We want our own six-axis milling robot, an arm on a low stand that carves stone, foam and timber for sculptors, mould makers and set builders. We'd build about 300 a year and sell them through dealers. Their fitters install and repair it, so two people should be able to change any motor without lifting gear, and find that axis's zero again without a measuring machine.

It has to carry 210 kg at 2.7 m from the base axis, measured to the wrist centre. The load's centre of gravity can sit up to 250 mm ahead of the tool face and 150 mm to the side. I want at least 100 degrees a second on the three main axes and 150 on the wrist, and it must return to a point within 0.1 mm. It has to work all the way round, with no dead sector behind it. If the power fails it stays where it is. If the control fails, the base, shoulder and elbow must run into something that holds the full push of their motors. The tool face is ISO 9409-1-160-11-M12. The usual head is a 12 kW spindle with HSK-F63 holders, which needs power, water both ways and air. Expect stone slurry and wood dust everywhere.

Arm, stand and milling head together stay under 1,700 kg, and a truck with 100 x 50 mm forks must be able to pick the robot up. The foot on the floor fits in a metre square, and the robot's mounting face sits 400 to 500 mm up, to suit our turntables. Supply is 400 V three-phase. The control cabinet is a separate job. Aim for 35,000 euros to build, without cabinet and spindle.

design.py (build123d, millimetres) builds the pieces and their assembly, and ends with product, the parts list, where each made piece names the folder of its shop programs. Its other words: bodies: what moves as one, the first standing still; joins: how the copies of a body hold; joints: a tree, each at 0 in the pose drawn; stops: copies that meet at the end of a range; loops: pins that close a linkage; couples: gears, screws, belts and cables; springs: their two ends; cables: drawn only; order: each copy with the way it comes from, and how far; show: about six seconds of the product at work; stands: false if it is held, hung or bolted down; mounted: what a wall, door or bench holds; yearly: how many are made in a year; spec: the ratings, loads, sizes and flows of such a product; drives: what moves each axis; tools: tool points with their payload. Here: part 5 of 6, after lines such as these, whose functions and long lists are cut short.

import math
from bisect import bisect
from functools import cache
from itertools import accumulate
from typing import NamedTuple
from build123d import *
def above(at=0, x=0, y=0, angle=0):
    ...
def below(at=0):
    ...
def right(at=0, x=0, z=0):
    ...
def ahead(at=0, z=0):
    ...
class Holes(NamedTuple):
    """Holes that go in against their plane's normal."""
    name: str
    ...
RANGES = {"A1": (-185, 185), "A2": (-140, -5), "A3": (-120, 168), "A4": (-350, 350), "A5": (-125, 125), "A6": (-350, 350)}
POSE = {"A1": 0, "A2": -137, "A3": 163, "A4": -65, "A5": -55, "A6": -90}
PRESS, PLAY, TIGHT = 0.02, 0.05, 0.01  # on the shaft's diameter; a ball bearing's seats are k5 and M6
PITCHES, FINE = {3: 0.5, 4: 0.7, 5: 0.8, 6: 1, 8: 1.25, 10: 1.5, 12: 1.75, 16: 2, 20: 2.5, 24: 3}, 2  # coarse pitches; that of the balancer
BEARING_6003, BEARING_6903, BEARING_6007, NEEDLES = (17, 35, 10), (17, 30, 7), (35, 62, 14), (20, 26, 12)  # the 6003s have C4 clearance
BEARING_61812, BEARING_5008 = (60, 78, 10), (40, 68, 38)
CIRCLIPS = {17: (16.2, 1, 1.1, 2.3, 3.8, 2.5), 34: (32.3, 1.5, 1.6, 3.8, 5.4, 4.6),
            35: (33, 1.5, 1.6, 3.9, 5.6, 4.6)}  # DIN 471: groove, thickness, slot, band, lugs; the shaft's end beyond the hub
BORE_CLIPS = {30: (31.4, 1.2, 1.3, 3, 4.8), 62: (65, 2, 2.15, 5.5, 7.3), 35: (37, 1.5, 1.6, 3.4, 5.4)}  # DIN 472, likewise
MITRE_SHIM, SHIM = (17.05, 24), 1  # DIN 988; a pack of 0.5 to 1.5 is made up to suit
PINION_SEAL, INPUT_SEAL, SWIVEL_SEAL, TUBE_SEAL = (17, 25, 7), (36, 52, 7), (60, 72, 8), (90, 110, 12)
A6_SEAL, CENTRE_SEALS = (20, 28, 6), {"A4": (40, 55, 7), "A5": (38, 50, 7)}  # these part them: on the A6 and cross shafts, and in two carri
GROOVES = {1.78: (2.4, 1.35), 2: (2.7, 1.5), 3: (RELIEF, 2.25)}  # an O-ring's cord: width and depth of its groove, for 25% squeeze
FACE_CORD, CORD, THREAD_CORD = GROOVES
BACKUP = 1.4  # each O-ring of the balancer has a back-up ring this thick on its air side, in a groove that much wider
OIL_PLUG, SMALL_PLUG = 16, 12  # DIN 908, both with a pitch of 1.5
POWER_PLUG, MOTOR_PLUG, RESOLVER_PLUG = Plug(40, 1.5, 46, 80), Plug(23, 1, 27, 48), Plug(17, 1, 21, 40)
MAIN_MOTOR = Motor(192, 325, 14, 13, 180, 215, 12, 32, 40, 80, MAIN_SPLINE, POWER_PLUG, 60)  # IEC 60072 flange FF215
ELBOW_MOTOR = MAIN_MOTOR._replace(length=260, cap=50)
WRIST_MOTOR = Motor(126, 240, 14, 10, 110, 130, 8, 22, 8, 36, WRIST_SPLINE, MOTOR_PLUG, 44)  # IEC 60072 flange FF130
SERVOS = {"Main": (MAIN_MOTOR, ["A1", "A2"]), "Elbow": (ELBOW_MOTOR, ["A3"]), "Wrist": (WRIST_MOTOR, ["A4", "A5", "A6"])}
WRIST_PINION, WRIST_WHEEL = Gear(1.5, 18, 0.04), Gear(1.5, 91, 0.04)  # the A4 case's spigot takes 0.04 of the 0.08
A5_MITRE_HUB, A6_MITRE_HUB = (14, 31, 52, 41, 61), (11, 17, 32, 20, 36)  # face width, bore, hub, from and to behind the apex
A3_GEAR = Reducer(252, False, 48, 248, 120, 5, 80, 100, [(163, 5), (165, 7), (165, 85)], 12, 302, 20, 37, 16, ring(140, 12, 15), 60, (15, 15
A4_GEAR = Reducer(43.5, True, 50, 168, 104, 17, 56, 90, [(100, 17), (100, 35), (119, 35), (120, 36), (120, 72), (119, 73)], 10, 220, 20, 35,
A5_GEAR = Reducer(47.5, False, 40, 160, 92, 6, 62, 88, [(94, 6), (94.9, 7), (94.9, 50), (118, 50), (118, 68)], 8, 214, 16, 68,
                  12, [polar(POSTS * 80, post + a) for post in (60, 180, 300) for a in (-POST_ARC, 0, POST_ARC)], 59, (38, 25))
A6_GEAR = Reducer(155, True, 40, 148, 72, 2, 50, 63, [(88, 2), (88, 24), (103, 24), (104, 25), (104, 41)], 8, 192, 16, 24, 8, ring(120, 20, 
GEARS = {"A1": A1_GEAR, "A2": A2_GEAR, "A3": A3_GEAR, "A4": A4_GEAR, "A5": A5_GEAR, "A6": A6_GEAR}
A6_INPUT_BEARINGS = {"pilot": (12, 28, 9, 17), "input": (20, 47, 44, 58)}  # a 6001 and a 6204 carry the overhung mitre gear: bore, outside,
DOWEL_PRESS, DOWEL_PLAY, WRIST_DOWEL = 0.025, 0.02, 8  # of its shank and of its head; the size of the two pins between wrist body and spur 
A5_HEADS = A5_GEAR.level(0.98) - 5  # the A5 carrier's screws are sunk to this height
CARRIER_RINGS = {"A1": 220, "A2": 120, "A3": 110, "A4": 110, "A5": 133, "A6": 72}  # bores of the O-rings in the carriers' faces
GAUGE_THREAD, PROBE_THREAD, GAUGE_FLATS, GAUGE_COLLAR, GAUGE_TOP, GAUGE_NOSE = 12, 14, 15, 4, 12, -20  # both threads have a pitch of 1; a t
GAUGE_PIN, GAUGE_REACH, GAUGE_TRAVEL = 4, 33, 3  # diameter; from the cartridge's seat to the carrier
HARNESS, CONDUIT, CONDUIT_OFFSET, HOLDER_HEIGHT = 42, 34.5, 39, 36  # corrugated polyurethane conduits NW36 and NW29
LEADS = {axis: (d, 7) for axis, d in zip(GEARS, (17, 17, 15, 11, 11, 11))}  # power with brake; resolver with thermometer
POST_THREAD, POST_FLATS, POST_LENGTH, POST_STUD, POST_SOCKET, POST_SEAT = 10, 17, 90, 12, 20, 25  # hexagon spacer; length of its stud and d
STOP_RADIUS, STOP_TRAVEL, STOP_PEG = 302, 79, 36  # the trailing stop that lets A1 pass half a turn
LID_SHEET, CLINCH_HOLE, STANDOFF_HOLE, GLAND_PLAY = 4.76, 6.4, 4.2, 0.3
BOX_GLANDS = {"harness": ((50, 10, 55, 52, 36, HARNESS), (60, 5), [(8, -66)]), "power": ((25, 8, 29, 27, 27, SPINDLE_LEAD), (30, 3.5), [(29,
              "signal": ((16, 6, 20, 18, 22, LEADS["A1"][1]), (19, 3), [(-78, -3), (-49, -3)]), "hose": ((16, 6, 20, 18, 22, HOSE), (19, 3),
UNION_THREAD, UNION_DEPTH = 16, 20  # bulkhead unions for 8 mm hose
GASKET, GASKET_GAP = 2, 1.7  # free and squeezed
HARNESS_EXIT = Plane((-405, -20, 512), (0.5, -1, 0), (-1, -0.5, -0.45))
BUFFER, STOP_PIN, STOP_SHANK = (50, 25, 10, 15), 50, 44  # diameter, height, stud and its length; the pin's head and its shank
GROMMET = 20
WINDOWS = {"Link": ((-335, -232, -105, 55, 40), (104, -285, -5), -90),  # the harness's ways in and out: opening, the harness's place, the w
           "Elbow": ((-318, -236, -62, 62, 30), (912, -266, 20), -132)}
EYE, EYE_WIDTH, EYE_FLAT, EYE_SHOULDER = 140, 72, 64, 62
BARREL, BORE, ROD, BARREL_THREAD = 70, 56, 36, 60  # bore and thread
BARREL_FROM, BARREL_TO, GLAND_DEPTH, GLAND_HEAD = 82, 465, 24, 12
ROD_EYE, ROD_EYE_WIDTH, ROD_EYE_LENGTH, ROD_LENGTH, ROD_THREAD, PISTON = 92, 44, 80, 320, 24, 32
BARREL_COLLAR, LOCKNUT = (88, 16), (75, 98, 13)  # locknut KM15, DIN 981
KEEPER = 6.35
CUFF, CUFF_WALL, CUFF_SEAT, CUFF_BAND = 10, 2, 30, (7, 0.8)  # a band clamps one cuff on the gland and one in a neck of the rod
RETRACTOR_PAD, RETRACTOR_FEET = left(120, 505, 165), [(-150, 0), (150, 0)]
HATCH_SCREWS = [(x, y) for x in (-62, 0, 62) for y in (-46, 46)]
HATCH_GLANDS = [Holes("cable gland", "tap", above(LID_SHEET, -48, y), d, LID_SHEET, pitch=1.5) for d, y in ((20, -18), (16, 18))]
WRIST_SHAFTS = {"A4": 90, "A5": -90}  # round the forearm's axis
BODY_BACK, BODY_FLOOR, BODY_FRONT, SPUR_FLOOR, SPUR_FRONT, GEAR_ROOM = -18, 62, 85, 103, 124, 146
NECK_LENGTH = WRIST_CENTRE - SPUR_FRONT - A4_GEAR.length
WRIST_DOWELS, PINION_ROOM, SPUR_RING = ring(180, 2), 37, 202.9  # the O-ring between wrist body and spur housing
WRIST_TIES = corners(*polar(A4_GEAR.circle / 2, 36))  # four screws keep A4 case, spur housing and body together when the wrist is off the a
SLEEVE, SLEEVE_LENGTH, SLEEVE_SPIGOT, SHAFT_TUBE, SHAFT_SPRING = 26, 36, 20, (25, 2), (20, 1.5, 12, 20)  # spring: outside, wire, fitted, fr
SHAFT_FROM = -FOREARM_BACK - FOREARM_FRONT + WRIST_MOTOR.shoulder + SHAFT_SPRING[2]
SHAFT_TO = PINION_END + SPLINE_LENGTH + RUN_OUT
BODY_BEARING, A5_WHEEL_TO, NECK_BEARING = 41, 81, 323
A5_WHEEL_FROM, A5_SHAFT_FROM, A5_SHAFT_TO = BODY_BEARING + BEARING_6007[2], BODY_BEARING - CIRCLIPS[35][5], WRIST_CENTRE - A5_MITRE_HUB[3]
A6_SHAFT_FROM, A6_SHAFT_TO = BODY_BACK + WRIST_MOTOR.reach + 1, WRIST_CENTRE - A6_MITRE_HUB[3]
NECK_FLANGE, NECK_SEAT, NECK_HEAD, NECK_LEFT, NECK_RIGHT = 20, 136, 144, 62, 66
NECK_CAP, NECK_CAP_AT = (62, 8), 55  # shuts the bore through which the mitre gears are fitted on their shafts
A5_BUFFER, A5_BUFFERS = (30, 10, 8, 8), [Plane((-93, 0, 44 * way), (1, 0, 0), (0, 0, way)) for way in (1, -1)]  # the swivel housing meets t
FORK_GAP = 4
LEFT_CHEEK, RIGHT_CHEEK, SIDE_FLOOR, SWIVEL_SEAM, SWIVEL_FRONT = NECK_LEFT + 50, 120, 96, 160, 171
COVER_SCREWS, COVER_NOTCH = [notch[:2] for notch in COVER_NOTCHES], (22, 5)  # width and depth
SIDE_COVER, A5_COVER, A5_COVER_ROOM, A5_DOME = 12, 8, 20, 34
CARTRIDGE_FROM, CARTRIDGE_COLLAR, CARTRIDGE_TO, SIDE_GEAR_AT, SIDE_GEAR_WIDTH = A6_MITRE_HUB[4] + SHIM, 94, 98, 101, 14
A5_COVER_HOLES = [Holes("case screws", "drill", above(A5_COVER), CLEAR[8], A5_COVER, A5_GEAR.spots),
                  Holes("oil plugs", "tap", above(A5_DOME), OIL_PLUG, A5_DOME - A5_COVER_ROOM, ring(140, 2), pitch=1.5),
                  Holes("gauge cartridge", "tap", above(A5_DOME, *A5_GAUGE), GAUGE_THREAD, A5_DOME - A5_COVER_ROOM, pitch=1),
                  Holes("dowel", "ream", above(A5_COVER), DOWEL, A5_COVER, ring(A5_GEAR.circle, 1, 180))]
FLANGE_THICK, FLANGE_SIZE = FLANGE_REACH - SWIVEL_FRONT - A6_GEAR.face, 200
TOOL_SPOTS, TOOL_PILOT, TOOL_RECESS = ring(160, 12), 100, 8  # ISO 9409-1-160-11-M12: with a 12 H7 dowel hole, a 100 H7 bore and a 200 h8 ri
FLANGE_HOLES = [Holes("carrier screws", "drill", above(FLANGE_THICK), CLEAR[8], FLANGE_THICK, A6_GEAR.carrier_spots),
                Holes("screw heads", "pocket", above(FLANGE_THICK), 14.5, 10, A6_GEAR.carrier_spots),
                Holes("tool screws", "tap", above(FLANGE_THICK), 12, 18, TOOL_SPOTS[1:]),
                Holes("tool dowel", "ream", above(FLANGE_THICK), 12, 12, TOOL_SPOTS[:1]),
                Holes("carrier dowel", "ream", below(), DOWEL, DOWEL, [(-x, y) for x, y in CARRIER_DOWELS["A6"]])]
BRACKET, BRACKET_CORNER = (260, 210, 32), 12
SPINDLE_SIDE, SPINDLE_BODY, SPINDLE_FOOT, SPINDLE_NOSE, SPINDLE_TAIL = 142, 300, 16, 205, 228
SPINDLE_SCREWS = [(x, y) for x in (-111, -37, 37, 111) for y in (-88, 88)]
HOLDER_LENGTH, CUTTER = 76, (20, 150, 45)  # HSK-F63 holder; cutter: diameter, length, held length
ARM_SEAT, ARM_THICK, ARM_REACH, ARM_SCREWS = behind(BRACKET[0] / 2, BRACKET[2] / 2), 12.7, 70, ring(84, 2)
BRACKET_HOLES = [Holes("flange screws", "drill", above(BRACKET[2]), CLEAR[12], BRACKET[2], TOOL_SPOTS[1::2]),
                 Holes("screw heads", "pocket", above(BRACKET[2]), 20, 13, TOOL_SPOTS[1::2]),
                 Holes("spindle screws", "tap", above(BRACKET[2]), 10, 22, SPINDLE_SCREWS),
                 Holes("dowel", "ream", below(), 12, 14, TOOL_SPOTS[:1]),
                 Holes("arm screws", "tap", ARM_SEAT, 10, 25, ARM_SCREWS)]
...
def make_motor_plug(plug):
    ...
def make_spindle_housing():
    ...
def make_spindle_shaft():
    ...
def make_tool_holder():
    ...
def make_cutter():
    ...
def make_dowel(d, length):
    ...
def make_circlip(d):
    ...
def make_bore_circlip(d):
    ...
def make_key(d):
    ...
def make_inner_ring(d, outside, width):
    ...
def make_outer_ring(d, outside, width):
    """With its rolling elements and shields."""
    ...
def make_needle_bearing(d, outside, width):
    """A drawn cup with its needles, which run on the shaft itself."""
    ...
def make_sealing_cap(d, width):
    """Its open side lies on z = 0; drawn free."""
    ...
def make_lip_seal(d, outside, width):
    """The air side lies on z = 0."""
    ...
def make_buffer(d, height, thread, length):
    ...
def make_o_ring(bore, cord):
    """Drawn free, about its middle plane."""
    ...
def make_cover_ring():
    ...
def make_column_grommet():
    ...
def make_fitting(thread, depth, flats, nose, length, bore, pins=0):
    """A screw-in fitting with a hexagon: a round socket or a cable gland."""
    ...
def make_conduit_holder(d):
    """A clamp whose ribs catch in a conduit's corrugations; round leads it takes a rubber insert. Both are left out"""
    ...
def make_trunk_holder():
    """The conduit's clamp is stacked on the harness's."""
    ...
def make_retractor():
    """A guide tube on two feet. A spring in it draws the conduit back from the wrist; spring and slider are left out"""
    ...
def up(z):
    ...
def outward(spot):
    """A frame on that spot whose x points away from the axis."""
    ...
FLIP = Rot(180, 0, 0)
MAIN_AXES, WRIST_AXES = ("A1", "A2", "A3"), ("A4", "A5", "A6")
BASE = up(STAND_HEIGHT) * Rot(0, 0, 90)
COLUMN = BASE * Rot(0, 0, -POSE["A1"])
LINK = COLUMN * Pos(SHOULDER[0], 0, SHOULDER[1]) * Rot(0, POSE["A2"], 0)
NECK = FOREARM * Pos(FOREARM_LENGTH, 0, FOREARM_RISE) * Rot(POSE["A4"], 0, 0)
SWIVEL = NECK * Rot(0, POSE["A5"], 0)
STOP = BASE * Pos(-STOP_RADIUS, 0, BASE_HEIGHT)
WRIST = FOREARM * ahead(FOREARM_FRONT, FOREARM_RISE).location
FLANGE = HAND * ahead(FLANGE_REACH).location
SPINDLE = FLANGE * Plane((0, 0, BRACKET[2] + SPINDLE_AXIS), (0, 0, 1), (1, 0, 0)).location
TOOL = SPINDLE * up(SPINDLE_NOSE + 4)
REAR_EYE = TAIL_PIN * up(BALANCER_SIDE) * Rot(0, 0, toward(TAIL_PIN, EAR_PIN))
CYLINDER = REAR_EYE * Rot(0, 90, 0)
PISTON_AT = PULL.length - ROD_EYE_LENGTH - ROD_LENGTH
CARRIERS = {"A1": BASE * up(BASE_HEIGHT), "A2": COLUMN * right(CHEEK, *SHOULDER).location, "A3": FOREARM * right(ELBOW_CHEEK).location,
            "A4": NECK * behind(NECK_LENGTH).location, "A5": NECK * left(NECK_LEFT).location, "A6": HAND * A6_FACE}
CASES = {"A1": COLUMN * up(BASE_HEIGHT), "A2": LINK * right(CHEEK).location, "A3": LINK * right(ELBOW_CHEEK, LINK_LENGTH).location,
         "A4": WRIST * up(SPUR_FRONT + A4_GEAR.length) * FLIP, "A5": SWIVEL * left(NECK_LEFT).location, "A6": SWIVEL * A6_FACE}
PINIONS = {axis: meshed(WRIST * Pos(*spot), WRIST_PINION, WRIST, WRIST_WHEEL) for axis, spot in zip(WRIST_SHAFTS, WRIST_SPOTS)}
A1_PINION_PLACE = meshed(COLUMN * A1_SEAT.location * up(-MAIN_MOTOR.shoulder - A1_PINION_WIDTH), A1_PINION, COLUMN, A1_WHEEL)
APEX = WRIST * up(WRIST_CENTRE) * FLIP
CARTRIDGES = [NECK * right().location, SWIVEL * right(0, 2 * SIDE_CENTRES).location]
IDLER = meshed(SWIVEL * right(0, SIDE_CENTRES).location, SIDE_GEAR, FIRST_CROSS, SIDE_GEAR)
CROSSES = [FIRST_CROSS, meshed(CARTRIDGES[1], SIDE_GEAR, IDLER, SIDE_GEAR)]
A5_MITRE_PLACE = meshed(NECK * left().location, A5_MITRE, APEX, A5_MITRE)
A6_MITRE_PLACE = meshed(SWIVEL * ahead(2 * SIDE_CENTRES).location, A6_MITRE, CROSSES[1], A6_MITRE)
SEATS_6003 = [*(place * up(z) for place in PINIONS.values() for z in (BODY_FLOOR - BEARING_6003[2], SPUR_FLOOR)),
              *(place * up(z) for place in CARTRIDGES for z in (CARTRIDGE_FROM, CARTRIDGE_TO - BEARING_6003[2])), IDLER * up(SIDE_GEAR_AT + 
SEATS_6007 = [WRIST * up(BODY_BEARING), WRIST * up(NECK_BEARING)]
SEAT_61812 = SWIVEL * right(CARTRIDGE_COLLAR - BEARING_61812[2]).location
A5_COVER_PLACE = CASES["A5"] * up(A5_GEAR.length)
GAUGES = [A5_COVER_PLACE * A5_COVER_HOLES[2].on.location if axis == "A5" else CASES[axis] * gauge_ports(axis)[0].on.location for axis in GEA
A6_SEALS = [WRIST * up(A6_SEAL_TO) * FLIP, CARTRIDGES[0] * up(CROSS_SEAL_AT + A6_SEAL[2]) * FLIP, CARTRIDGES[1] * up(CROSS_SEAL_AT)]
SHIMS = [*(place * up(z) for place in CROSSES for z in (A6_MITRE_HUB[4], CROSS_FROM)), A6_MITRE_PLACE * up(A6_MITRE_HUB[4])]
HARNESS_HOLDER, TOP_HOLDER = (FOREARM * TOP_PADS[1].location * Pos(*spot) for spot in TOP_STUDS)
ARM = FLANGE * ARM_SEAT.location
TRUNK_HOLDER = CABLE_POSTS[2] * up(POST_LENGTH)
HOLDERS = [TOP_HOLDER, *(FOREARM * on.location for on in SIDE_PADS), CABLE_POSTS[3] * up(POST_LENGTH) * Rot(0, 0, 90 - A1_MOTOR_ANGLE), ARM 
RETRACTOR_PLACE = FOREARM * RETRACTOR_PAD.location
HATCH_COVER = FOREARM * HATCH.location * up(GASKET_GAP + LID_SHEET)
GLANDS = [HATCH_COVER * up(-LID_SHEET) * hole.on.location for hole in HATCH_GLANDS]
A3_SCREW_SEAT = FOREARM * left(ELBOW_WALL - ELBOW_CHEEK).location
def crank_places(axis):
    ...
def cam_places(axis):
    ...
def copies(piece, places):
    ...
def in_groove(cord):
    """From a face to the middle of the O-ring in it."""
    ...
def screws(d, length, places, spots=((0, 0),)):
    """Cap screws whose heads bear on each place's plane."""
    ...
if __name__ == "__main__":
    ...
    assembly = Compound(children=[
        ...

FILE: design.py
        *screws(16, 65, [A3_SCREW_SEAT * up(KEEPER)], A3_GEAR.carrier_spots),  # A3 carrier screw
        *copies(make_conduit_holder(CONDUIT), HOLDERS),  # Conduit holder
        HARNESS_HOLDER * make_conduit_holder(HARNESS),  # Harness holder-1
        TRUNK_HOLDER * make_trunk_holder(),  # Trunk holder-1
        RETRACTOR_PLACE * make_retractor(),  # Retractor-1
        *screws(10, 20, [RETRACTOR_PLACE * up(8)], RETRACTOR_FEET),  # Retractor screw
        COLUMN * HARNESS_EXIT.location * make_column_grommet(),  # Column grommet-1
        LINK * ahead(WINDOWS["Link"][1][0] - GROMMET / 2).location * make_link_grommet(),  # Link grommet-1
        LINK * ahead(WINDOWS["Elbow"][1][0] - GROMMET / 2).location * make_elbow_grommet(),  # Elbow grommet-1
        HATCH_COVER * up(-LID_SHEET - GASKET) * make_hatch_gasket(),  # Hatch gasket-1
        HATCH_COVER * up(-LID_SHEET) * make_hatch_cover(),  # Hatch cover-1
        *screws(6, 16, [HATCH_COVER], HATCH_SCREWS),  # Hatch screw
        GLANDS[0] * make_fitting(HATCH_GLANDS[0].d, 6, 24, 22, 24, LEADS["A6"][0]),  # Cable gland-1
        *copies(make_shaft_tube(), [place * up(SHAFT_FROM + SLEEVE_LENGTH) for place in PINIONS.values()]),  # Shaft tube
        *copies(make_shaft_sleeve(), [place * end for place in PINIONS.values() for end in (up(SHAFT_FROM), up(SHAFT_TO) * FLIP)]),  # Shaft sleeve
        *copies(make_shaft_spring(), [place * up(SHAFT_FROM - SHAFT_SPRING[2]) for place in PINIONS.values()]),  # Shaft spring
        # wrist
        WRIST * make_wrist_body(),  # Wrist body-1
        WRIST * make_spur_housing(),  # Spur housing-1
        WRIST * below(BODY_FRONT).location * in_groove(FACE_CORD) * make_o_ring(SPUR_RING, FACE_CORD),  # Spur housing O-ring-1
        WRIST * Pos(*WRIST_DOWELS[0], BODY_FRONT - 10) * make_dowel(WRIST_DOWEL, 20),  # Wrist dowel-1
        WRIST * up(BODY_FRONT) * outward(WRIST_DOWELS[1]) * make_diamond_pin(WRIST_DOWEL),  # Wrist diamond dowel-1
        *screws(10, 180, [CASES["A4"] * up(A4_GEAR.heads) * FLIP], A4_GEAR.spots),  # Wrist screw
        *screws(8, 90, [CASES["A4"] * up(A4_GEAR.heads) * FLIP], WRIST_TIES),  # Tie screw
        PINIONS["A4"] * make_a4_pinion(),  # A4 pinion-1
        PINIONS["A5"] * make_a5_pinion(),  # A5 pinion-1
        *copies(make_lip_seal(*PINION_SEAL), [place * up(BODY_BACK + 1) for place in PINIONS.values()]),  # Pinion seal
        *copies(make_inner_ring(*BEARING_6003), SEATS_6003),  # Bearing 6003 inner ring
        *copies(make_outer_ring(*BEARING_6003), SEATS_6003),  # Bearing 6003 outer ring
        *copies(make_inner_ring(*BEARING_6007), SEATS_6007),  # Bearing 6007 inner ring
        *copies(make_outer_ring(*BEARING_6007), SEATS_6007),  # Bearing 6007 outer ring
        WRIST * up(THRUST_AT) * make_inner_ring(*BEARING_6903),  # Bearing 6903 inner ring-1
        WRIST * up(THRUST_AT) * make_outer_ring(*BEARING_6903),  # Bearing 6903 outer ring-1
        WRIST * up(THRUST_AT) * FLIP * make_bore_circlip(30),  # Bore circlip-1
        WRIST * up(A5_WHEEL_FROM) * make_bore_circlip(62),  # Body circlip-1
        WRIST * up(BODY_BEARING) * FLIP * make_circlip(35),  # Shaft circlip-1
        *copies(make_lip_seal(*A6_SEAL), A6_SEALS),  # A6 shaft seal
        WRIST * up(NEEDLES_AT) * make_needle_bearing(*NEEDLES),  # Needle bearing-1
        WRIST * up(BODY_FRONT) * make_a4_wheel(),  # A4 wheel-1
        WRIST * up(A5_WHEEL_TO) * FLIP * make_a5_wheel(),  # A5 wheel-1
        WRIST * make_a5_shaft(),  # A5 shaft-1
        WRIST * make_a5_spacer(),  # A5 spacer-1
        WRIST * up(*A5_KEYS) * make_key(35),  # A5 key-1
        *copies(make_a5_mitre(), [APEX, A5_MITRE_PLACE]),  # A5 mitre
        WRIST * up(COUPLING_FROM) * make_a6_coupling(),  # A6 coupling-1
        WRIST * make_a6_shaft(),  # A6 shaft-1
        WRIST * make_a6_spacer(),  # A6 spacer-1
        *copies(make_key(17), [WRIST * up(*A6_KEYS), *(place * up(z) for place in CROSSES for z in CROSS_KEYS), A6_MITRE_PLACE * up(CROSS_KEYS[0])]),  # A6 key
        *copies(make_a6_mitre(), [APEX, *CROSSES, A6_MITRE_PLACE]),  # A6 mitre
        *copies(turned(bush(*MITRE_SHIM, 0, SHIM)), SHIMS),  # Mitre shim
        *copies(make_circlip(34), [place * up(A5_MITRE_HUB[3]) * FLIP for place in (APEX, A5_MITRE_PLACE)]),  # A5 circlip
        *copies(make_circlip(17), [WRIST * up(A6_SHAFT_TO), *(place * end for place in CROSSES for end in (up(CROSS_FROM) * FLIP, up(CROSS_TO))), IDLER * up(IDLER_CLIP)]),  # A6 circlip
        NECK * make_neck(),  # Neck-1
        NECK * ahead(NECK_CAP_AT).location * make_sealing_cap(*NECK_CAP),  # Neck cap-1
        *copies(make_buffer(*A5_BUFFER), [NECK * seat.location for seat in A5_BUFFERS]),  # Wrist buffer
        *screws(10, 35, [NECK * ahead(NECK_FLANGE - NECK_LENGTH).location], A4_GEAR.carrier_spots),  # Neck screw
        *copies(make_cartridge(), CARTRIDGES),  # Cartridge
        *copies(make_cross_shaft(), CROSSES),  # Cross shaft
        *copies(make_side_gear(), [place * up(SIDE_GEAR_AT + SIDE_GEAR_WIDTH) * FLIP for place in CROSSES]),  # Side gear
        IDLER * up(CROSS_TO) * FLIP * make_idler_gear(),  # Idler gear-1
        IDLER * up(CROSS_TO - IDLER_SEAT) * FLIP * make_bore_circlip(35),  # Idler circlip-1
        IDLER * make_idler_pin(),  # Idler pin-1
        SWIVEL * make_swivel_housing(),  # Swivel housing-1
        SEAT_61812 * make_inner_ring(*BEARING_61812),  # Support bearing inner ring-1
        SEAT_61812 * make_outer_ring(*BEARING_61812),  # Support bearing outer ring-1
        SWIVEL * right(NECK_RIGHT + FORK_GAP + 1).location * make_lip_seal(*SWIVEL_SEAL),  # Swivel seal-1
        SWIVEL * right(RIGHT_CHEEK).location * make_side_cover(),  # Side cover-1
        SWIVEL * right(RIGHT_CHEEK).location * FLIP * in_groove(FACE_CORD) * make_cover_ring(),  # Side cover O-ring-1
        *screws(6, 20, [SWIVEL * right(RIGHT_CHEEK + SIDE_COVER - COVER_NOTCH[1]).location], COVER_SCREWS),  # Side cover screw
        *screws(12, 80, [CARRIERS["A5"] * up(A5_HEADS)], A5_GEAR.carrier_spots),  # A5 carrier screw
        A5_COVER_PLACE * make_a5_cover(),  # A5 cover-1
        *screws(8, 45, [A5_COVER_PLACE * up(A5_COVER)], A5_GEAR.spots),  # A5 case screw
        *screws(8, 35, [CASES["A6"] * up(A6_GEAR.heads) * FLIP], A6_GEAR.spots),  # A6 case screw
        FLANGE * up(-FLANGE_THICK) * make_tool_flange(),  # Tool flange-1
        *screws(8, 30, [FLANGE * up(-FLANGE_HOLES[1].depth)], A6_GEAR.carrier_spots),  # Flange screw
        # milling head
        FLANGE * Pos(*TOOL_SPOTS[0], -12) * make_dowel(12, 24),  # Flange dowel-1
        FLANGE * make_spindle_bracket(),  # Spindle bracket-1
        *screws(12, 35, [FLANGE * up(BRACKET[2] - BRACKET_HOLES[1].depth)], TOOL_SPOTS[1::2]),  # Bracket screw
        *screws(10, 35, [FLANGE * up(BRACKET[2] + SPINDLE_FOOT)], SPINDLE_SCREWS),  # Spindle screw
        ARM * make_conduit_arm(),  # Conduit arm-1
        *screws(10, 35, [ARM * up(ARM_THICK)], ARM_SCREWS),  # Arm screw
        SPINDLE * make_spindle_housing(),  # Spindle housing-1
        SPINDLE * SPINDLE_SOCKET.location * make_motor_plug(SPINDLE_PLUG),  # Spindle plug-1
        SPINDLE * turned(bush(78, 120, -98, 108)),  # Spindle stator-1
        *copies(turned(bush(55 + PLAY, 90, 0, 36)), [SPINDLE * up(z) for z in (-150, 150)]),  # Spindle bearing
        SPINDLE * make_spindle_shaft(),  # Spindle shaft-1
        TOOL * make_tool_holder(),  # Tool holder-1
        TOOL * up(HOLDER_LENGTH - CUTTER[2]) * make_cutter(),  # Cutter-1
    ])


# ---------------------------------------------------------------- product

def n(name, first=1, last=None):
    """Copies of a piece, by number."""
    return [f"{name}-{k}" for k in range(first, (last or first) + 1)]


def one(*names):
    return [f"{name}-1" for name in names]


def point(frame, *at):
    return [round(v, 3) for v in (frame * Pos(*at)).position]


def way(frame, x=0, y=0, z=1):
    return [round(v, 6) for v in ((frame * Pos(x, y, z)).position - frame.position).normalized()]


ORANGE, BLACK, STEEL = "#ff5f14 paint", "#1b1b1d paint", "ground steel"
IRON, ALLOY, PLATE, GEAR_STEEL, TOUGH = "ductile iron", "aluminium A356", "mild steel S235", "case-hardening steel 16MnCr5", "alloy steel 42CrMo4"
HARD_PLATE = "wear steel 450 HB"

MADE = [
    (PLATE, ORANGE, "Floor plate", "Stand wall", "Gusset", "Top plate", "Hatch cover"), (PLATE, BLACK, "Pin keeper", "Conduit arm"), (PLATE, "zinc steel", "Pivot cap", "Clamp jaw"),
    (HARD_PLATE, ORANGE, "Stop lug"), (HARD_PLATE, BLACK, "Stop cover"), (HARD_PLATE, "blackened steel", "Pressure ring"),
    ("rubber NBR", "black rubber", "Link grommet", "Elbow grommet", "Plate gasket", "Hatch gasket", "Clamp insert"),
    (IRON, "#3b383c paint", "Base"), (IRON, ORANGE, "Column", "Link arm", "Wrist body", "Neck"), (ALLOY, ORANGE, "Forearm", "Spur housing", "Swivel housing"),
    ("aluminium 6061-T6", ORANGE, "Side cover", "A5 cover"), ("aluminium 6061-T6", "anodised aluminium", "Spindle bracket"),
    ("steel DC01", "#3b383c paint", "Connection box"), (PLATE, "#a3a3a3 paint", "Connector plate"), ("FR4", "green plastic", "Resolver board"),
    (GEAR_STEEL, STEEL, "A1 wheel", "A1 pinion", "A4 pinion", "A5 pinion", "A4 wheel", "A5 wheel", "Side gear", "Idler gear"),
    (TOUGH, STEEL, "A5 shaft", "A6 shaft", "A6 coupling", "Cross shaft", "Cartridge", "Idler pin", "Pivot pin", "Link pin", "Shaft sleeve"),
    (TOUGH, "blackened steel", "Tool flange", "Stop pin", "Trailing stop"), (TOUGH, "chrome", "Piston rod"),
    ("structural steel S355", STEEL, "Cable tube", "A5 spacer", "A6 spacer", "Eye spacer"), ("structural steel S355", BLACK, "Barrel", "Manifold"),
    ("steel C45", BLACK, "Cylinder eye", "Cylinder foot", "Rod eye"), (IRON, BLACK, "Gland"), (IRON, "cast iron", "Piston"),
    ("stainless steel 303", "stainless steel", "Gauge cartridge"), ("stainless steel 420", STEEL, "Gauge pin"), ("spring steel", "blackened steel", "Shaft spring", "Gauge spring"),
    (TOUGH, STEEL, "Carrier dowel", "Case dowel", "Wrist diamond dowel")]
O_RINGS = {"Main motor": (pilot_ring(MAIN_MOTOR), CORD), "Wrist motor": (pilot_ring(WRIST_MOTOR), CORD), "Spur housing": (SPUR_RING, FACE_CORD), **BALANCER_RINGS,
           **{f"{axis} {part}": (bore, CORD) for axis, g in GEARS.items() for part, bore in (("case", g.case_ring), ("carrier", CARRIER_RINGS[axis]))}}
# Screws of the carriers, the flange and the stops are class 12.9, of the cases 10.9, the rest 8.8. All threads on the arm, the balancer's too, get thread locker.
# By friction alone, without their dowels, the screws of the A5 carrier hold 4400 Nm and those of the flange 4300.
STANDARD = {
    **{f"{name} O-ring": f"ORING {bore:g}x{cord:g}" for name, (bore, cord) in O_RINGS.items()}, "Stop cover screw": "ISO7380 M8x20",
    "Locating pin": "ISO2338 20x50", "Wrist dowel": "ISO2338 8x20", "Flange dowel": "ISO2338 12x24",
    "Foot washer": "ISO7089 M24", "Foot bolt": "ISO4017 M24x60",
    "Earth stud": "ISO4017 M8x35", "Earth nut": "ISO4032 M8", "Earth washer": "ISO7089 M8", "Clinch nut": "CLINCH M5", "Standoff": "STANDOFF M3x12",
    **{f"Bearing 6003 {side} ring": "BEARING 6003" for side in ("inner", "outer")},
    **{f"{name} screw": f"ISO4762 {size}" for name, size in {
        "Earth": "M8x16", "Box": "M6x16", "Board": "M3x8", "Plate": "M5x12", "Hatch": "M6x16", "Retractor": "M10x20", "Socket": "M4x10", "Main motor": "M12x30", "Elbow motor": "M12x30", "Wrist motor": "M8x25",
        "A1 carrier": "M16x55", "A1 case": "M16x120", "Lug": "M16x140", "A1 wheel": "M8x20", "Pinion": "M8x20", "A2 carrier": "M16x60", "A2 case": "M12x70",
        "A3 case": "M12x70", "Keeper": "M8x20", "A3 carrier": "M16x65", "Wrist": "M10x180", "Neck": "M10x35", "Side cover": "M6x20", "A5 carrier": "M12x80",
        "A5 case": "M8x45", "A6 case": "M8x35", "Flange": "M8x30", "Tie": "M8x90", "Bracket": "M12x35", "Spindle": "M10x35", "Arm": "M10x35", "Clamp": "M10x100"}.items()}}


def tapped(*holes):
    return [{"male": False, "d": h.d, "pitch": h.pitch or PITCHES[h.d], "from": point(h.on.location, *spot), "to": point(h.on.location, *spot, -h.depth)}
            for h in holes if h.kind == "tap" for spot in h.spots]


def stud(d, pitch, length):
    return [{"male": True, "d": d, "pitch": pitch, "from": [0, 0, 0], "to": [0, 0, -length]}]


def nut_thread(d, pitch, length):
    return [{"male": False, "d": d, "pitch": pitch, "from": [0, 0, 0], "to": [0, 0, length]}]


def bought(name, material, finish, grams=None, threads=None):
    return {key: value for key, value in dict(bought=name, material=material, finish=finish, grams=grams, threads=threads).items() if value}


def reducer_pieces(axis):
    g = GEARS[axis]
    name = f"cycloidal reducer with main bearings, {2 * max(r for r, _ in g.rim)} mm case, ratio {g.ratio}"
    return {f"{axis} reducer case": bought(name, "steel", ORANGE, threads=tapped(*oil_ports(axis), *gauge_ports(axis))),
            f"{axis} reducer carrier": bought(name, "steel", ORANGE if axis == "A4" else "blackened steel", threads=tapped(carrier_holes(g))),
            f"{axis} input gear": bought(name, "steel", STEEL, threads=tapped(A1_INPUT_HOLES) * (axis == "A1")),
            **{f"{axis} {part}": bought(name, "bearing steel", STEEL) for part in ("cycloid disc", "crank", "main bearing")},
            **{f"A6 {part} bearing": bought(name, "bearing steel", STEEL) for part in A6_INPUT_BEARINGS if axis == "A6"},
            **{f"{axis} {part} seal": bought(name, "rubber FKM", "black rubber") for part in ["main"] + ["centre"] * (axis == "A5")}}


def motor_pieces(kind, m, name, grams):
    sockets = [{"male": True, "d": plug.thread, "pitch": plug.pitch, "from": [x, y, z], "to": [x, y, z - 10]} for (x, y, z), plug in zip(m.sockets, m.plugs)]
    parts = [("housing", "aluminium", BLACK, sockets), ("rotor", "steel", STEEL, tapped(ROTOR_THREAD) * (m is not WRIST_MOTOR)), ("stator", "copper", "copper", None),
             ("brake", "steel", "blackened steel", None), ("resolver", "steel", "brass", None), ("bearing", "bearing steel", STEEL, None), ("seal", "rubber FKM", "black rubber", None)]
    return {f"{kind} motor {part}": bought(name, material, finish, mass, threads) for (part, material, finish, threads), mass in zip(parts, grams)}


SPINDLE_NAME = "water-cooled milling spindle motor 400 V 12 kW, 18000 rpm, HSK-F63"
SOCKET_THREAD = {"male": True, "d": SPINDLE_PLUG.thread, "pitch": SPINDLE_PLUG.pitch, "from": point(SPINDLE_SOCKET.location, 0, 0, 0), "to": point(SPINDLE_SOCKET.location, 0, 0, 10)}
PIECES = {
    **{name: {"folder": name.lower().replace(" ", "_"), "material": material, "finish": finish} for material, finish, *names in MADE for name in names},
    **{name: {"bought": size} for name, size in STANDARD.items()},
    **{name: piece for axis in GEARS for name, piece in reducer_pieces(axis).items()},
    **motor_pieces("Main", MAIN_MOTOR, "AC servo motor 400 V 6.5 kW 33 Nm, 5500 rpm at most, with 24 V brake and resolver", (8000, 7000, 12000, 3200, 250, 250, 15)),
    **motor_pieces("Elbow", ELBOW_MOTOR, "AC servo motor 400 V 5 kW 27 Nm, 5000 rpm at most, with 24 V brake and resolver", (6500, 5000, 8500, 3200, 250, 250, 15)),
    **motor_pieces("Wrist", WRIST_MOTOR, "AC servo motor 400 V 2.5 kW 11 Nm, 7000 rpm at most, with 24 V brake and resolver", (2900, 2500, 4700, 1300, 150, 100, 8)),
    **{f"{name} {side} ring": bought(size, "bearing steel", STEEL, grams * share) for side, share in (("inner", 0.25), ("outer", 0.75)) for name, size, grams in (
        ("Bearing 6007", "ball bearing 6007 C3, 35 x 62 x 14", 160), ("Bearing 6903", "ball bearing 6903 C3, 17 x 30 x 7", 18),
        ("Support bearing", "thin section bearing 61812, 60 x 78 x 10", 105), ("Eye bearing", "sealed cylindrical roller bearing SL04 5008, 40 x 68 x 38", 550))},
    **{name: bought(f"rotary shaft seal {d} x {outside} x {width}, type A, FKM", "rubber FKM", "black rubber") for name, (d, outside, width) in (
        ("Tube seal", TUBE_SEAL), ("Input seal", INPUT_SEAL), ("Pinion seal", PINION_SEAL), ("Swivel seal", SWIVEL_SEAL),
        ("A4 centre seal", CENTRE_SEALS["A4"]), ("A6 shaft seal", A6_SEAL))},
    "Rod seal": bought("hydraulic rod seal 36 x 46 x 7, polyurethane U-cup, 400 bar", "polyurethane rubber", "blue rubber"),
    "Wiper": bought("press-in rod wiper seal 36 x 45 x 7, polyurethane", "polyurethane rubber", "blue rubber"),
    "Piston seal": bought("hydraulic piston seal 46 x 56 x 7, polyurethane U-cup, 400 bar", "polyurethane rubber", "blue rubber"),
    "Guide band": {**bought("piston guide strip 10 x 1.5, bronze-filled PTFE, cut to length", "PTFE", "brown plastic", 8), "flexible": True},
    **{f"{name} back-up ring": {**bought(f"scarf-cut back-up ring {bore:g} x {bore + 2 * GROOVES[cord][1]:g} x {BACKUP}, PTFE, 400 bar", "PTFE", "white plastic"), "flexible": True}
       for name, (bore, cord) in BALANCER_RINGS.items()},
    "Manifold nut": bought("slotted locknut KM15, M75x2", "steel", "blackened steel", 270, nut_thread(LOCKNUT[0], FINE, LOCKNUT[2])),
    "Breather": bought("sintered bronze breather filter M5", "bronze", "brass", 3, stud(5, PITCHES[5], 4)),
    "A5 mitre": bought("hardened and ground mitre gear, module 3, 26 teeth, splined bore", "steel", STEEL),
    "A6 mitre": bought("hardened and ground mitre gear, module 2.5, 20 teeth", "steel", STEEL),
    "Needle bearing": bought("drawn cup needle bearing HK2012, 20 x 26 x 12", "bearing steel", STEEL, 14),
    "A5 key": bought("low parallel key DIN 6885-3 A 10 x 6 x 18", "steel C45", STEEL), "A6 key": bought("parallel key DIN 6885 A 5 x 5 x 14", "steel C45", STEEL),
    **{name: {**bought(f"bore circlip DIN 472 {d} x {thick}, groove {groove} x {slot}", "spring steel", "blackened steel"), "flexible": True}
       for name, (d, (groove, thick, slot, *_)) in zip(("Bore circlip", "Body circlip", "Idler circlip"), BORE_CLIPS.items())},
    "Mitre shim": bought("shim ring 17 x 24 x 1, steel, DIN 988", "steel", STEEL),
    "Lock washer": bought("spring lock washer M8, DIN 127 B, 8.1 x 14.8 x 2", "spring steel", "zinc steel"),
    "Neck cap": bought("gearbox sealing cap 62 x 8", "rubber NBR", "black rubber"),
    **{name: {**bought(f"shaft circlip DIN 471 {d} x {thick}, groove {groove} x {slot}", "spring steel", "blackened steel"), "flexible": True}
       for name, (d, (groove, thick, slot, *_)) in zip(("A6 circlip", "A5 circlip", "Shaft circlip"), CIRCLIPS.items())},
    "Pinion washer": bought("shaft end washer 8.4 x 36 x 3", "steel", "zinc steel"),
    "Gauge clip": {"bought": "DIN6799 3.2", "flexible": True},
    "Gauge cap": bought("sealing screw cap M14x1 with gasket", "brass", "nickel", 22, nut_thread(PROBE_THREAD, 1, GAUGE_TOP - GAUGE_COLLAR)),
    **{name: bought(f"M{plug.thread} keyed circular {kind}", "zinc", "nickel", grams, nut_thread(plug.thread, plug.pitch, 10.5)) for name, plug, kind, grams in (
        ("Power plug", POWER_PLUG, "power plug 630 V 70 A", 400), ("Motor plug", MOTOR_PLUG, "power plug 630 V 30 A", 110), ("Resolver plug", RESOLVER_PLUG, "signal plug, 12 poles", 50),
        ("Spindle plug", SPINDLE_PLUG, "hybrid plug 630 V 40 A, with signal contacts and three self-sealing hose couplings", 450))},
    "Oil plug": bought("magnetic screw plug DIN908 M16x1.5", "steel", "zinc steel", 22, stud(OIL_PLUG, 1.5, 12)),
    "Small oil plug": bought("magnetic screw plug DIN908 M12x1.5", "steel", "zinc steel", 13, stud(SMALL_PLUG, 1.5, 12)),
    "Manifold plug": bought("burst disc plug M12x1.5, 330 bar", "steel", "zinc steel", 12, stud(12, 1.5, 12)),
    "Filling valve": bought("hydraulic test coupling M12x1.5 with check valve and cap, 630 bar", "steel", "zinc steel", 70, stud(12, 1.5, 10)),
    "Plug ring": bought("flat sealing ring DIN 7603 16 x 20 x 1.5, copper, for M16", "copper", "copper"),
    "Small plug ring": bought("flat sealing ring DIN 7603 12 x 15.5 x 1.5, copper, for M12", "copper", "copper"),
    **{name: bought(f"bonded seal {size} x 1.5, nitrile, 400 bar", "steel", "zinc steel")  # steel ring and rubber lip are one piece
       for name, size in (("Fitting seal", "M12, 12.7 x 18"), ("Accumulator seal", "M18, 18.7 x 26"))},
    "Side cover O-ring": bought("O-ring 156 x 1.78", "rubber NBR", "black rubber"),
    "Shaft tube": bought("high-modulus carbon fibre drive tube 25 x 21, 200 GPa lengthwise, with 45 degree plies, ground, balanced G6.3", "carbon fibre", "black plastic", 190),
    "Earth lug": bought("bare ring terminal 16 mm2, M8", "copper, tinned", "tin", 4.5),
    "Column grommet": bought("rubber lead-through for a 92 mm hole, for conduits of 42 and 34.5", "rubber NBR", "black rubber"),
    "Wrist buffer": bought("solid polyurethane buffer 30 x 10 with M8 stud, 92 Shore A", "polyurethane rubber", "black rubber", 20, stud(8, 1.25, A5_BUFFER[3])),
    "Stop sleeve": bought("polyurethane bush 32 x 56 x 22, 92 Shore A", "polyurethane rubber", "black rubber"),
    "Bellows": bought("tapered rubber bellows with a breather screen, cuffs 70 and 30, 40 to 290 long", "rubber NBR", "black rubber"),
    **{f"{name} cuff clamp": bought(f"stepless ear clamp {seat + 2 * CUFF_WALL}, band 7 x 0.8", "stainless steel", "stainless steel") for name, seat in (("Gland", BARREL), ("Rod", CUFF_SEAT))},
    "Buffer": bought("solid polyurethane buffer 50 x 25 with M10 stud, 92 Shore A", "polyurethane rubber", "black rubber", 95, stud(10, 1.5, BUFFER[3])),
    "Accumulator": bought("hydraulic diaphragm accumulator 0.75 l, 350 bar, nitrogen at 150 bar, M18x1.5", "steel", BLACK, 4200, stud(18, 1.5, 12)),
    "Pressure gauge": bought("back-entry pressure gauge 63 mm, 400 bar, M12x1.5", "stainless steel", "stainless steel", 210, stud(12, 1.5, 11)),
    "Power socket": bought("heavy-duty bulkhead connector, size 24B, coded, 690 V, with 70 A, 40 A and 10 A contacts", "aluminium", "zinc steel", 380),
    "Spindle socket": bought("heavy-duty bulkhead connector, size 24B, coded, 690 V, with 40 A and 10 A contacts", "aluminium", "zinc steel", 350),
    "Data socket": bought("M23 circular panel socket, 12 poles", "brass", "nickel", 60, stud(20, 1, 12)),
    "Hose union": bought("push-in bulkhead union for 8 mm hose at both ends, M16x1", "brass", "brass", 50, stud(UNION_THREAD, 1, UNION_DEPTH)),
    "Blanking plug": bought("hexagon blanking plug M16x1", "brass", "brass", 30, stud(UNION_THREAD, 1, 8)),
    "Cable gland": bought("brass cable gland M20x1.5", "brass", "nickel", 45, stud(20, 1.5, 6)),
    "Signal gland": bought("brass cable gland M16x1.5", "brass", "nickel", 30, stud(16, 1.5, 6)),
    "Hose gland": bought("brass cable gland M16x1.5, closed on 8 mm", "brass", "nickel", 30, stud(16, 1.5, 6)),
    "Power gland": bought("brass EMC cable gland M25x1.5", "brass", "nickel", 73, stud(25, 1.5, 8)),
    "Harness gland": bought("conduit gland M50x1.5 for NW36, with strain relief and a multi-hole seal for the leads", "brass", "nickel", 260, stud(50, 1.5, 10)),
    **{f"{name} gland nut": bought(f"gland locknut M{d}x1.5", "brass", "nickel", threads=nut_thread(d, 1.5, thick))
       for name, ((d, *_), (_, thick), _) in zip(("Harness", "Power", "Small"), BOX_GLANDS.values())},
    "Conduit holder": bought("conduit clamp NW29 with strain relief and M10 stud", "PA6", "black plastic", 55, stud(10, 1.5, 12)),
    "Harness holder": bought("conduit clamp NW36 with strain relief and M10 stud", "PA6", "black plastic", 70, stud(10, 1.5, 12)),
    "Trunk holder": bought("stacked conduit clamps NW36 and NW29 with strain relief and M10 stud", "PA6", "black plastic", 110, stud(10, 1.5, 12)),
    "Cable post": bought("male-female hexagon spacer M10 x 90, 17 across flats", "steel", "zinc steel", 170,
                         [*stud(POST_THREAD, 1.5, POST_STUD), *tapped(Holes("socket", "tap", above(POST_LENGTH), POST_THREAD, POST_SOCKET))]),
    "Retractor": bought("dress pack retractor for conduit NW29, 350 stroke", "aluminium", "black plastic", 1400),
    "Spindle housing": bought(SPINDLE_NAME, "aluminium", "aluminium", 11000, [SOCKET_THREAD]), "Spindle stator": bought(SPINDLE_NAME, "copper", "copper", 8000),
    "Spindle bearing": bought(SPINDLE_NAME, "bearing steel", STEEL, 750), "Spindle shaft": bought(SPINDLE_NAME, "steel", STEEL, 8000),
    "Tool holder": bought("shrink-fit chuck HSK-F63 for 20 mm shanks", "steel", STEEL, 900), "Cutter": bought("carbide ball-nose cutter 20 x 150", "carbide", "blackened steel")}


def screwed(male, d, z0, z1, pitch=FINE):
    return {"male": male, "d": d, "pitch": pitch, "from": [0, 0, z0], "to": [0, 0, z1]}


for piece, threads in {
        "Cylinder eye": tapped(EYE_THREAD), "Rod eye": tapped(*ROD_EYE_HOLES), "A5 cover": tapped(A5_COVER_HOLES[2]),
        "Gauge cartridge": [*stud(GAUGE_THREAD, 1, 8), screwed(True, PROBE_THREAD, GAUGE_COLLAR, GAUGE_TOP, 1)], "Piston": [screwed(False, ROD_THREAD, -PISTON, 0)],
        "Cylinder foot": [screwed(True, EYE_THREAD.d, EYE_FLAT - 27, EYE_FLAT), screwed(True, BARREL_THREAD, BARREL_FROM, BARREL_FROM + GLAND_DEPTH)],
        "Barrel": [screwed(False, BARREL_THREAD, BARREL_FROM, BARREL_FROM + GLAND_DEPTH), screwed(False, BARREL_THREAD, GLAND_FROM, BARREL_TO),
                   screwed(True, LOCKNUT[0], MANIFOLD_TO, BARREL_TO)],
        "Gland": [screwed(True, BARREL_THREAD, GLAND_FROM, BARREL_TO)],
        "Piston rod": [screwed(True, ROD_THREAD, -PISTON, 0), screwed(True, ROD_THREAD, ROD_LENGTH, ROD_LENGTH + 28)]}.items():
    PIECES[piece]["threads"] = threads


def case(axis):
    return one(f"{axis} reducer case", f"{axis} main seal") + n(f"{axis} main bearing", 1, 2)


def reducer(axis):
    more = {"A5": one("A5 centre seal"), "A6": one("A6 pilot bearing", "A6 input bearing")}.get(axis, [])
    return case(axis) + one(f"{axis} reducer carrier", f"{axis} input gear") + n(f"{axis} cycloid disc", 1, 2) + n(f"{axis} crank", 1, 3) + more


def gauges(first, last=None):
    return [copy for part in ("cartridge", "spring", "cap") for copy in n(f"Gauge {part}", first, last)]


def motor_parts(axis, part, each=1):
    kind, k = next((kind, axes.index(axis)) for kind, (_, axes) in SERVOS.items() if axis in axes)
    return n(f"{kind} motor {part}", k * each + 1, (k + 1) * each)


def stator(axis):
    return [copy for part in ("housing", "stator", "brake", "resolver", "seal") for copy in motor_parts(axis, part)] + motor_parts(axis, "bearing", 2)


def rotor(axis):
    return motor_parts(axis, "rotor")


def plugs(axis):
    return n("Power plug" if axis in MAIN_AXES else "Motor plug", (int(axis[1]) - 1) % 3 + 1) + n("Resolver plug", int(axis[1]))


def motor_ring(axis):
    return n(f"{'Main' if axis in MAIN_AXES else 'Wrist'} motor O-ring", (int(axis[1]) - 1) % 3 + 1)


def mounted(*axes):
    return [copy for axis in axes for copy in stator(axis) + plugs(axis) + motor_ring(axis) + motor_parts(axis, "screw", 4)]


def oil_plugs(first, last=None):
    return n("Oil plug", first, last) + n("Plug ring", first, last)


def small_plugs(first, last):
    return n("Small oil plug", first, last) + n("Small plug ring", first, last)


def rings(name, k):
    return n(f"{name} inner ring", k) + n(f"{name} outer ring", k)


INNER, OUTER = "Bearing 6003 inner ring", "Bearing 6003 outer ring"
BODIES = {
    "base": one("Base"),
    "trailing stop": one("Trailing stop", "Stop sleeve"),
    "column": one("Column", "Stop lug", "Tube seal", "Pivot pin", "Pivot cap", "Eye bearing inner ring") + gauges(1) + case("A1") + one("A2 reducer carrier")
    + mounted("A1", "A2") + n("A1 case screw", 1, 16) + n("Lug screw", 1, 4) + n("A2 carrier screw", 1, 16) + n("Buffer", 1, 2) + n("Keeper screw", 1, 2)
    + oil_plugs(1, 2) + oil_plugs(11) + one("Column grommet", "Trunk holder") + n("Conduit holder", 5) + n("Cable post", 3, 4) + n("Carrier dowel", 2) + n("Case dowel", 1),
    "link arm": one("Link arm", "Link pin", "Eye spacer", "Pin keeper", "Link grommet", "Elbow grommet") + case("A2") + case("A3") + n("A2 case screw", 1, 24) + n("A3 case screw", 1, 20)
    + n("Stop pin", 1, 2) + n("Eye bearing inner ring", 2) + n("Keeper screw", 3, 4) + oil_plugs(3, 6) + gauges(2, 3) + n("Earth lug", 4) + n("Earth screw", 3) + n("Case dowel", 2, 3),
    "cylinder": one("Cylinder eye", "Cylinder foot", "Barrel", "Gland", "Bellows", "Gland cuff clamp", "Rod seal", "Wiper", "Manifold", "Pressure gauge", "Eye bearing outer ring") + n("Accumulator", 1, 2)
    + one("Manifold plug", "Filling valve", "Gland O-ring", "Collar O-ring", "Manifold O-ring", "Manifold nut", "Breather") + n("Accumulator seal", 1, 2) + n("Fitting seal", 1, 3)
    + one("Gland back-up ring", "Collar back-up ring", "Manifold back-up ring"),
    "piston": one("Piston rod", "Piston", "Piston seal", "Guide band", "Rod O-ring", "Rod back-up ring", "Rod cuff clamp", "Rod eye") + n("Eye bearing outer ring", 2),
    "forearm": one("Forearm", "A3 reducer carrier", "Pressure ring", "Input seal", "Cable gland", "Wrist body", "Spur housing", "Spur housing O-ring", "Bearing 6007 outer ring") + mounted("A3", *WRIST_AXES)
    + case("A4") + n("A3 carrier screw", 1, 12) + n("Conduit holder", 1, 4) + n("Buffer", 3, 4) + one("Wrist dowel", "Wrist diamond dowel") + n("Wrist screw", 1, 20) + n("Tie screw", 1, 4)
    + n("Pinion seal", 1, 2) + n(OUTER, 1, 4) + oil_plugs(7, 8) + oil_plugs(14) + gauges(4) + one("Body circlip") + n("Carrier dowel", 3) + n("Case dowel", 4) + n("Case dowel", 8)
    + one("Hatch cover", "Hatch gasket", "Signal gland", "Harness holder", "Retractor") + n("Hatch screw", 1, 6) + n("Retractor screw", 1, 2),
    "neck": one("Neck", "A4 reducer carrier", "A5 reducer carrier", "Cartridge", "Support bearing inner ring") + n("Neck screw", 1, 16) + n("A5 carrier screw", 1, 9)
    + n("Bearing 6007 outer ring", 2) + n(OUTER, 5, 6) + n("Wrist buffer", 1, 2) + one("Neck cap", "A4 centre seal", "A5 centre seal") + n("A6 shaft seal", 2)
    + n("Carrier dowel", 4, 5) + small_plugs(1, 3),
    "swivel": one("Swivel housing", "Support bearing outer ring", "Swivel seal", "Side cover", "Side cover O-ring", "A5 cover", "Idler pin")
    + case("A5") + case("A6") + n("Cartridge", 2) + n("A6 circlip", 6) + n("A6 shaft seal", 3) + n("Case dowel", 5, 7) + small_plugs(4, 5)
    + n(OUTER, 7, 8) + n(INNER, 9) + n("Side cover screw", 1, 8) + n("A5 case screw", 1, 16) + n("A6 case screw", 1, 16) + oil_plugs(9, 10) + oil_plugs(12, 13) + gauges(5, 6),
    "hand": one("Tool flange", "A6 reducer carrier", "A6 pilot bearing", "A6 input bearing", "Flange dowel", "Spindle bracket", "Spindle housing", "Spindle stator", "Spindle plug")
    + n("Spindle bearing", 1, 2) + n("Flange screw", 1, 20) + n("Bracket screw", 1, 6) + n("Spindle screw", 1, 8) + n("Carrier dowel", 6)
    + one("Conduit arm") + n("Arm screw", 1, 2) + n("Conduit holder", 6),
    "spindle": one("Spindle shaft", "Tool holder", "Cutter"),
    "A1 motor": rotor("A1") + one("A1 pinion", "Pinion washer", "Pinion screw"), "A1 input": one("A1 input gear", "A1 wheel") + n("A1 wheel screw", 1, 8),
    "A2 input": rotor("A2") + one("A2 input gear"), "A3 input": rotor("A3") + one("A3 input gear"),
    **{f"{axis} motor": rotor(axis) + one(f"{axis} pinion") + n("Shaft tube", k) + n("Shaft spring", k) + n("Shaft sleeve", 2 * k - 1, 2 * k) + n(INNER, 2 * k - 1, 2 * k)
       for k, axis in enumerate(WRIST_SHAFTS, 1)},
    "A4 input": one("A4 input gear", "A4 wheel"),
    "A5 shaft": one("A5 shaft", "A5 wheel", "A5 key", "A5 spacer", "A5 mitre", "A5 circlip", "Needle bearing", "Bearing 6903 outer ring", "Bore circlip", "Shaft circlip")
    + n("Bearing 6007 inner ring", 1, 2) + one("A6 shaft seal"),
    "A5 input": one("A5 input gear") + n("A5 mitre", 2) + n("A5 circlip", 2),
    "A6 motor": rotor("A6") + one("A6 coupling", "A6 shaft", "A6 spacer", "A6 key", "A6 mitre", "A6 circlip", "Bearing 6903 inner ring"),
    **{f"A6 cross shaft {k}": n("Cross shaft", k) + n("Side gear", k) + n("A6 mitre", k + 1) + n("A6 key", 2 * k, 2 * k + 1) + n("A6 circlip", 2 * k, 2 * k + 1)
       + n(INNER, 2 * k + 3, 2 * k + 4) + n("Mitre shim", 2 * k - 1, 2 * k) for k in (1, 2)},
    "A6 idler": one("Idler gear", "Idler circlip") + n(OUTER, 9),
    "A6 input": one("A6 input gear") + n("A6 mitre", 4) + n("A6 key", 6) + n("Mitre shim", 5),
    **{f"{axis} gauge": n("Gauge pin", k) + n("Gauge clip", 2 * k - 1, 2 * k) for k, axis in enumerate(GEARS, 1)},
    **{f"{axis} crank {k}": n(f"{axis} crank", k) for axis in GEARS for k in (1, 2, 3)},
    **{f"{axis} disc {k}": n(f"{axis} cycloid disc", k) for axis in GEARS for k in (1, 2)}}
for body in BODIES.values():
    body += [f"{axis} {part} O-ring-1" for axis in GEARS for part in ("case", "carrier") if f"{axis} reducer {part}-1" in body]

PRESSED = [
    *((pin, "Top plate-1") for pin in n("Locating pin", 1, 2)), *((nut, "Connection box-1") for nut in n("Clinch nut", 1, 6) + n("Standoff", 1, 6)),
    one("Cable tube", "Base"), one("Stop sleeve", "Trailing stop"), one("Tube seal", "Column"), one("Input seal", "Forearm"), one("Pivot pin", "Column"), one("Link pin", "Link arm"),
    one("Eye bearing inner ring", "Pivot pin"), one("Eye bearing outer ring", "Cylinder eye"), ("Eye bearing inner ring-2", "Link pin-1"), ("Eye bearing outer ring-2", "Rod eye-1"),
    one("Column grommet", "Column"), *((copy, "Link arm-1") for copy in n("Stop pin", 1, 2) + one("Link grommet", "Elbow grommet")),
    one("Rod seal", "Gland"), one("Wiper", "Gland"), one("Piston seal", "Piston"),  # the seals are sprung into grooves
    one("Bellows", "Gland"), one("Bellows", "Gland cuff clamp"),  # its other cuff is clamped in the rod's neck, and travels with the piston
    one("A4 centre seal", "A4 reducer carrier"), *zip(n("A6 shaft seal", 1, 3), one("A5 shaft") + n("Cartridge", 1, 2)),
    *zip(n("Carrier dowel", 1, 6), one("Base", "Column", "Forearm", "Neck", "A5 reducer carrier", "Tool flange")),
    *zip(n("Case dowel", 1, 8), one("Column", "Link arm", "Link arm", "Spur housing", "Swivel housing", "Swivel housing", "A5 cover", "Forearm")),
    *((copy, "Wrist body-1") for copy in n("Pinion seal", 1, 2) + one("Wrist dowel", "Wrist diamond dowel", "Bearing 6007 outer ring")),
    *zip(n(INNER, 1, 9), 2 * one("A4 pinion") + 2 * one("A5 pinion") + 2 * n("Cross shaft", 1) + 2 * n("Cross shaft", 2) + one("Idler pin")),
    *zip(n(OUTER, 1, 4) + n(OUTER, 9), 2 * one("Wrist body", "Spur housing") + one("Idler gear")),
    *((copy, "A5 shaft-1") for copy in n("Bearing 6007 inner ring", 1, 2) + one("Needle bearing", "A5 wheel")),
    one("Bearing 6903 inner ring", "A6 shaft"), one("A4 wheel", "A4 input gear"), one("Neck cap", "Neck"),
    *zip(n("A6 mitre", 1, 4), one("A6 shaft") + n("Cross shaft", 1, 2) + one("A6 input gear")), *zip(n("Side gear", 1, 2), n("Cross shaft", 1, 2)),
    one("Cartridge", "Neck"), one("Support bearing inner ring", "Cartridge"), one("Flange dowel", "Tool flange"),
    one("Tool holder", "Spindle shaft"), one("Cutter", "Tool holder"),  # the spindle's drawbar holds the taper, and the cutter is shrunk in
    *((copy, "Swivel housing-1") for copy in n("Cartridge", 2) + one("Idler pin", "Swivel seal"))]
WELDED = [  # 6 mm MAG fillets
    *((wall, plate) for wall in n("Stand wall", 1, 4) for plate in one("Floor plate", "Top plate")), *zip(n("Stand wall", 1, 4), n("Stand wall", 2, 4) + n("Stand wall")),
    *((gusset, other) for k, gusset in enumerate(n("Gusset", 1, 8)) for other in one("Floor plate") + n("Stand wall", (k // 2 + 1) % 4 + 1))]
GLUED = list(zip(n("Shaft sleeve", 1, 4), 2 * n("Shaft tube", 1) + 2 * n("Shaft tube", 2)))

LINKS = ["base", "column", "link arm", "forearm", "neck", "swivel", "hand"]
SENSE = {"A1": -1, "A2": -1, "A3": -1, "A4": -1, "A5": 1, "A6": -1}  # each axis's positive way, along its reducer's z


def hinge(name, on, place, moves=None, sense=1, **more):
    return {"name": name, "type": "hinge", "on": on, "moves": moves or name, "at": point(place), "axis": way(place, z=sense), **more}


def couple(follows, drive, ratio, between, **more):
    return {"follows": follows, "drive": drive, "ratio": ratio, "between": between, **more}


JOINTS, COUPLES = [], []
for (axis, g), parent, child in zip(GEARS.items(), LINKS, LINKS[1:]):
    case_turns = f"{axis} reducer case-1" in BODIES[child]
    on_case, on_carrier = (child, parent) if case_turns else (parent, child)
    sense = SENSE[axis] if case_turns else -SENSE[axis]
    middle = CARRIERS[axis] * up(g.level(0.5))
    JOINTS += [hinge(axis, parent, middle, child, SENSE[axis], range=[end - POSE[axis] for end in RANGES[axis]]),
               hinge(f"{axis} input", on_case if g.motor_on_case else on_carrier, middle),
               *(hinge(f"{axis} crank {k}", on_carrier, place * up(g.level(0.5))) for k, place in enumerate(crank_places(axis), 1)),
               *(hinge(f"{axis} disc {k}", f"{axis} crank 1", place) for k, place in enumerate(cam_places(axis), 1))]
    sun, crank, disc, pins = one(f"{axis} input gear", f"{axis} crank", f"{axis} cycloid disc", f"{axis} reducer case")
    COUPLES += [couple(f"{axis} crank 1", axis, sense * g.pins, [disc, pins] if case_turns else [crank, f"{axis} reducer carrier-1"], unit=True),
                couple(f"{axis} input", f"{axis} crank 1", -g.ratio / g.pins, [sun, crank], unit=True),
                *(couple(f"{axis} crank {k}", f"{axis} input", g.pins / -g.ratio, n(f"{axis} crank", k) + [sun], unit=True) for k in (2, 3)),
                *(couple(f"{axis} disc {k}", f"{axis} crank 1", -1, n(f"{axis} cycloid disc", k) + one(f"{axis} crank"), unit=True) for k in (1, 2))]
STROKE = [GLAND_TO - ROD_LENGTH - PISTON_AT, GLAND_FROM - PISTON_AT]
GAUGED = list(zip(GEARS, ("column", "link arm", "link arm", "forearm", "swivel", "swivel"), GAUGES))
JOINTS += [
    hinge("spindle", "hand", TOOL), hinge("A1 motor", "column", A1_PINION_PLACE), *(hinge(f"{axis} motor", "forearm", place * up(BODY_FRONT)) for axis, place in PINIONS.items()),
    hinge("A5 shaft", "forearm", WRIST * up(BODY_FLOOR)), hinge("A6 motor", "forearm", WRIST), hinge("A6 cross shaft 1", "swivel", CROSSES[0] * up(SIDE_FLOOR)),
    hinge("A6 idler", "swivel", IDLER * up(SIDE_GEAR_AT)), hinge("A6 cross shaft 2", "swivel", CROSSES[1] * up(SIDE_FLOOR)),
    *({"name": f"{axis} gauge", "type": "slide", "on": link, "moves": f"{axis} gauge", "at": point(place), "axis": way(place, z=-1), "range": [0, GAUGE_TRAVEL]}
      for axis, link, place in GAUGED),
    hinge("balancer pivot", "column", REAR_EYE, "cylinder"),
    {"name": "balancer stroke", "type": "slide", "on": "cylinder", "moves": "piston", "at": point(CYLINDER, 0, 0, PISTON_AT), "axis": way(CYLINDER), "range": STROKE},
    {"name": "trailing stop", "type": "slide", "on": "base", "moves": "trailing stop", "at": point(STOP), "axis": way(BASE, 0, 1, 0), "range": [-STOP_TRAVEL, STOP_TRAVEL],
     "holds_by": "load"}]  # it lies loose; from 171 degrees on, the lug on the A1 case pushes it along until it stops A1 at 186

SPUR_RATIO = -WRIST_WHEEL.teeth / WRIST_PINION.teeth
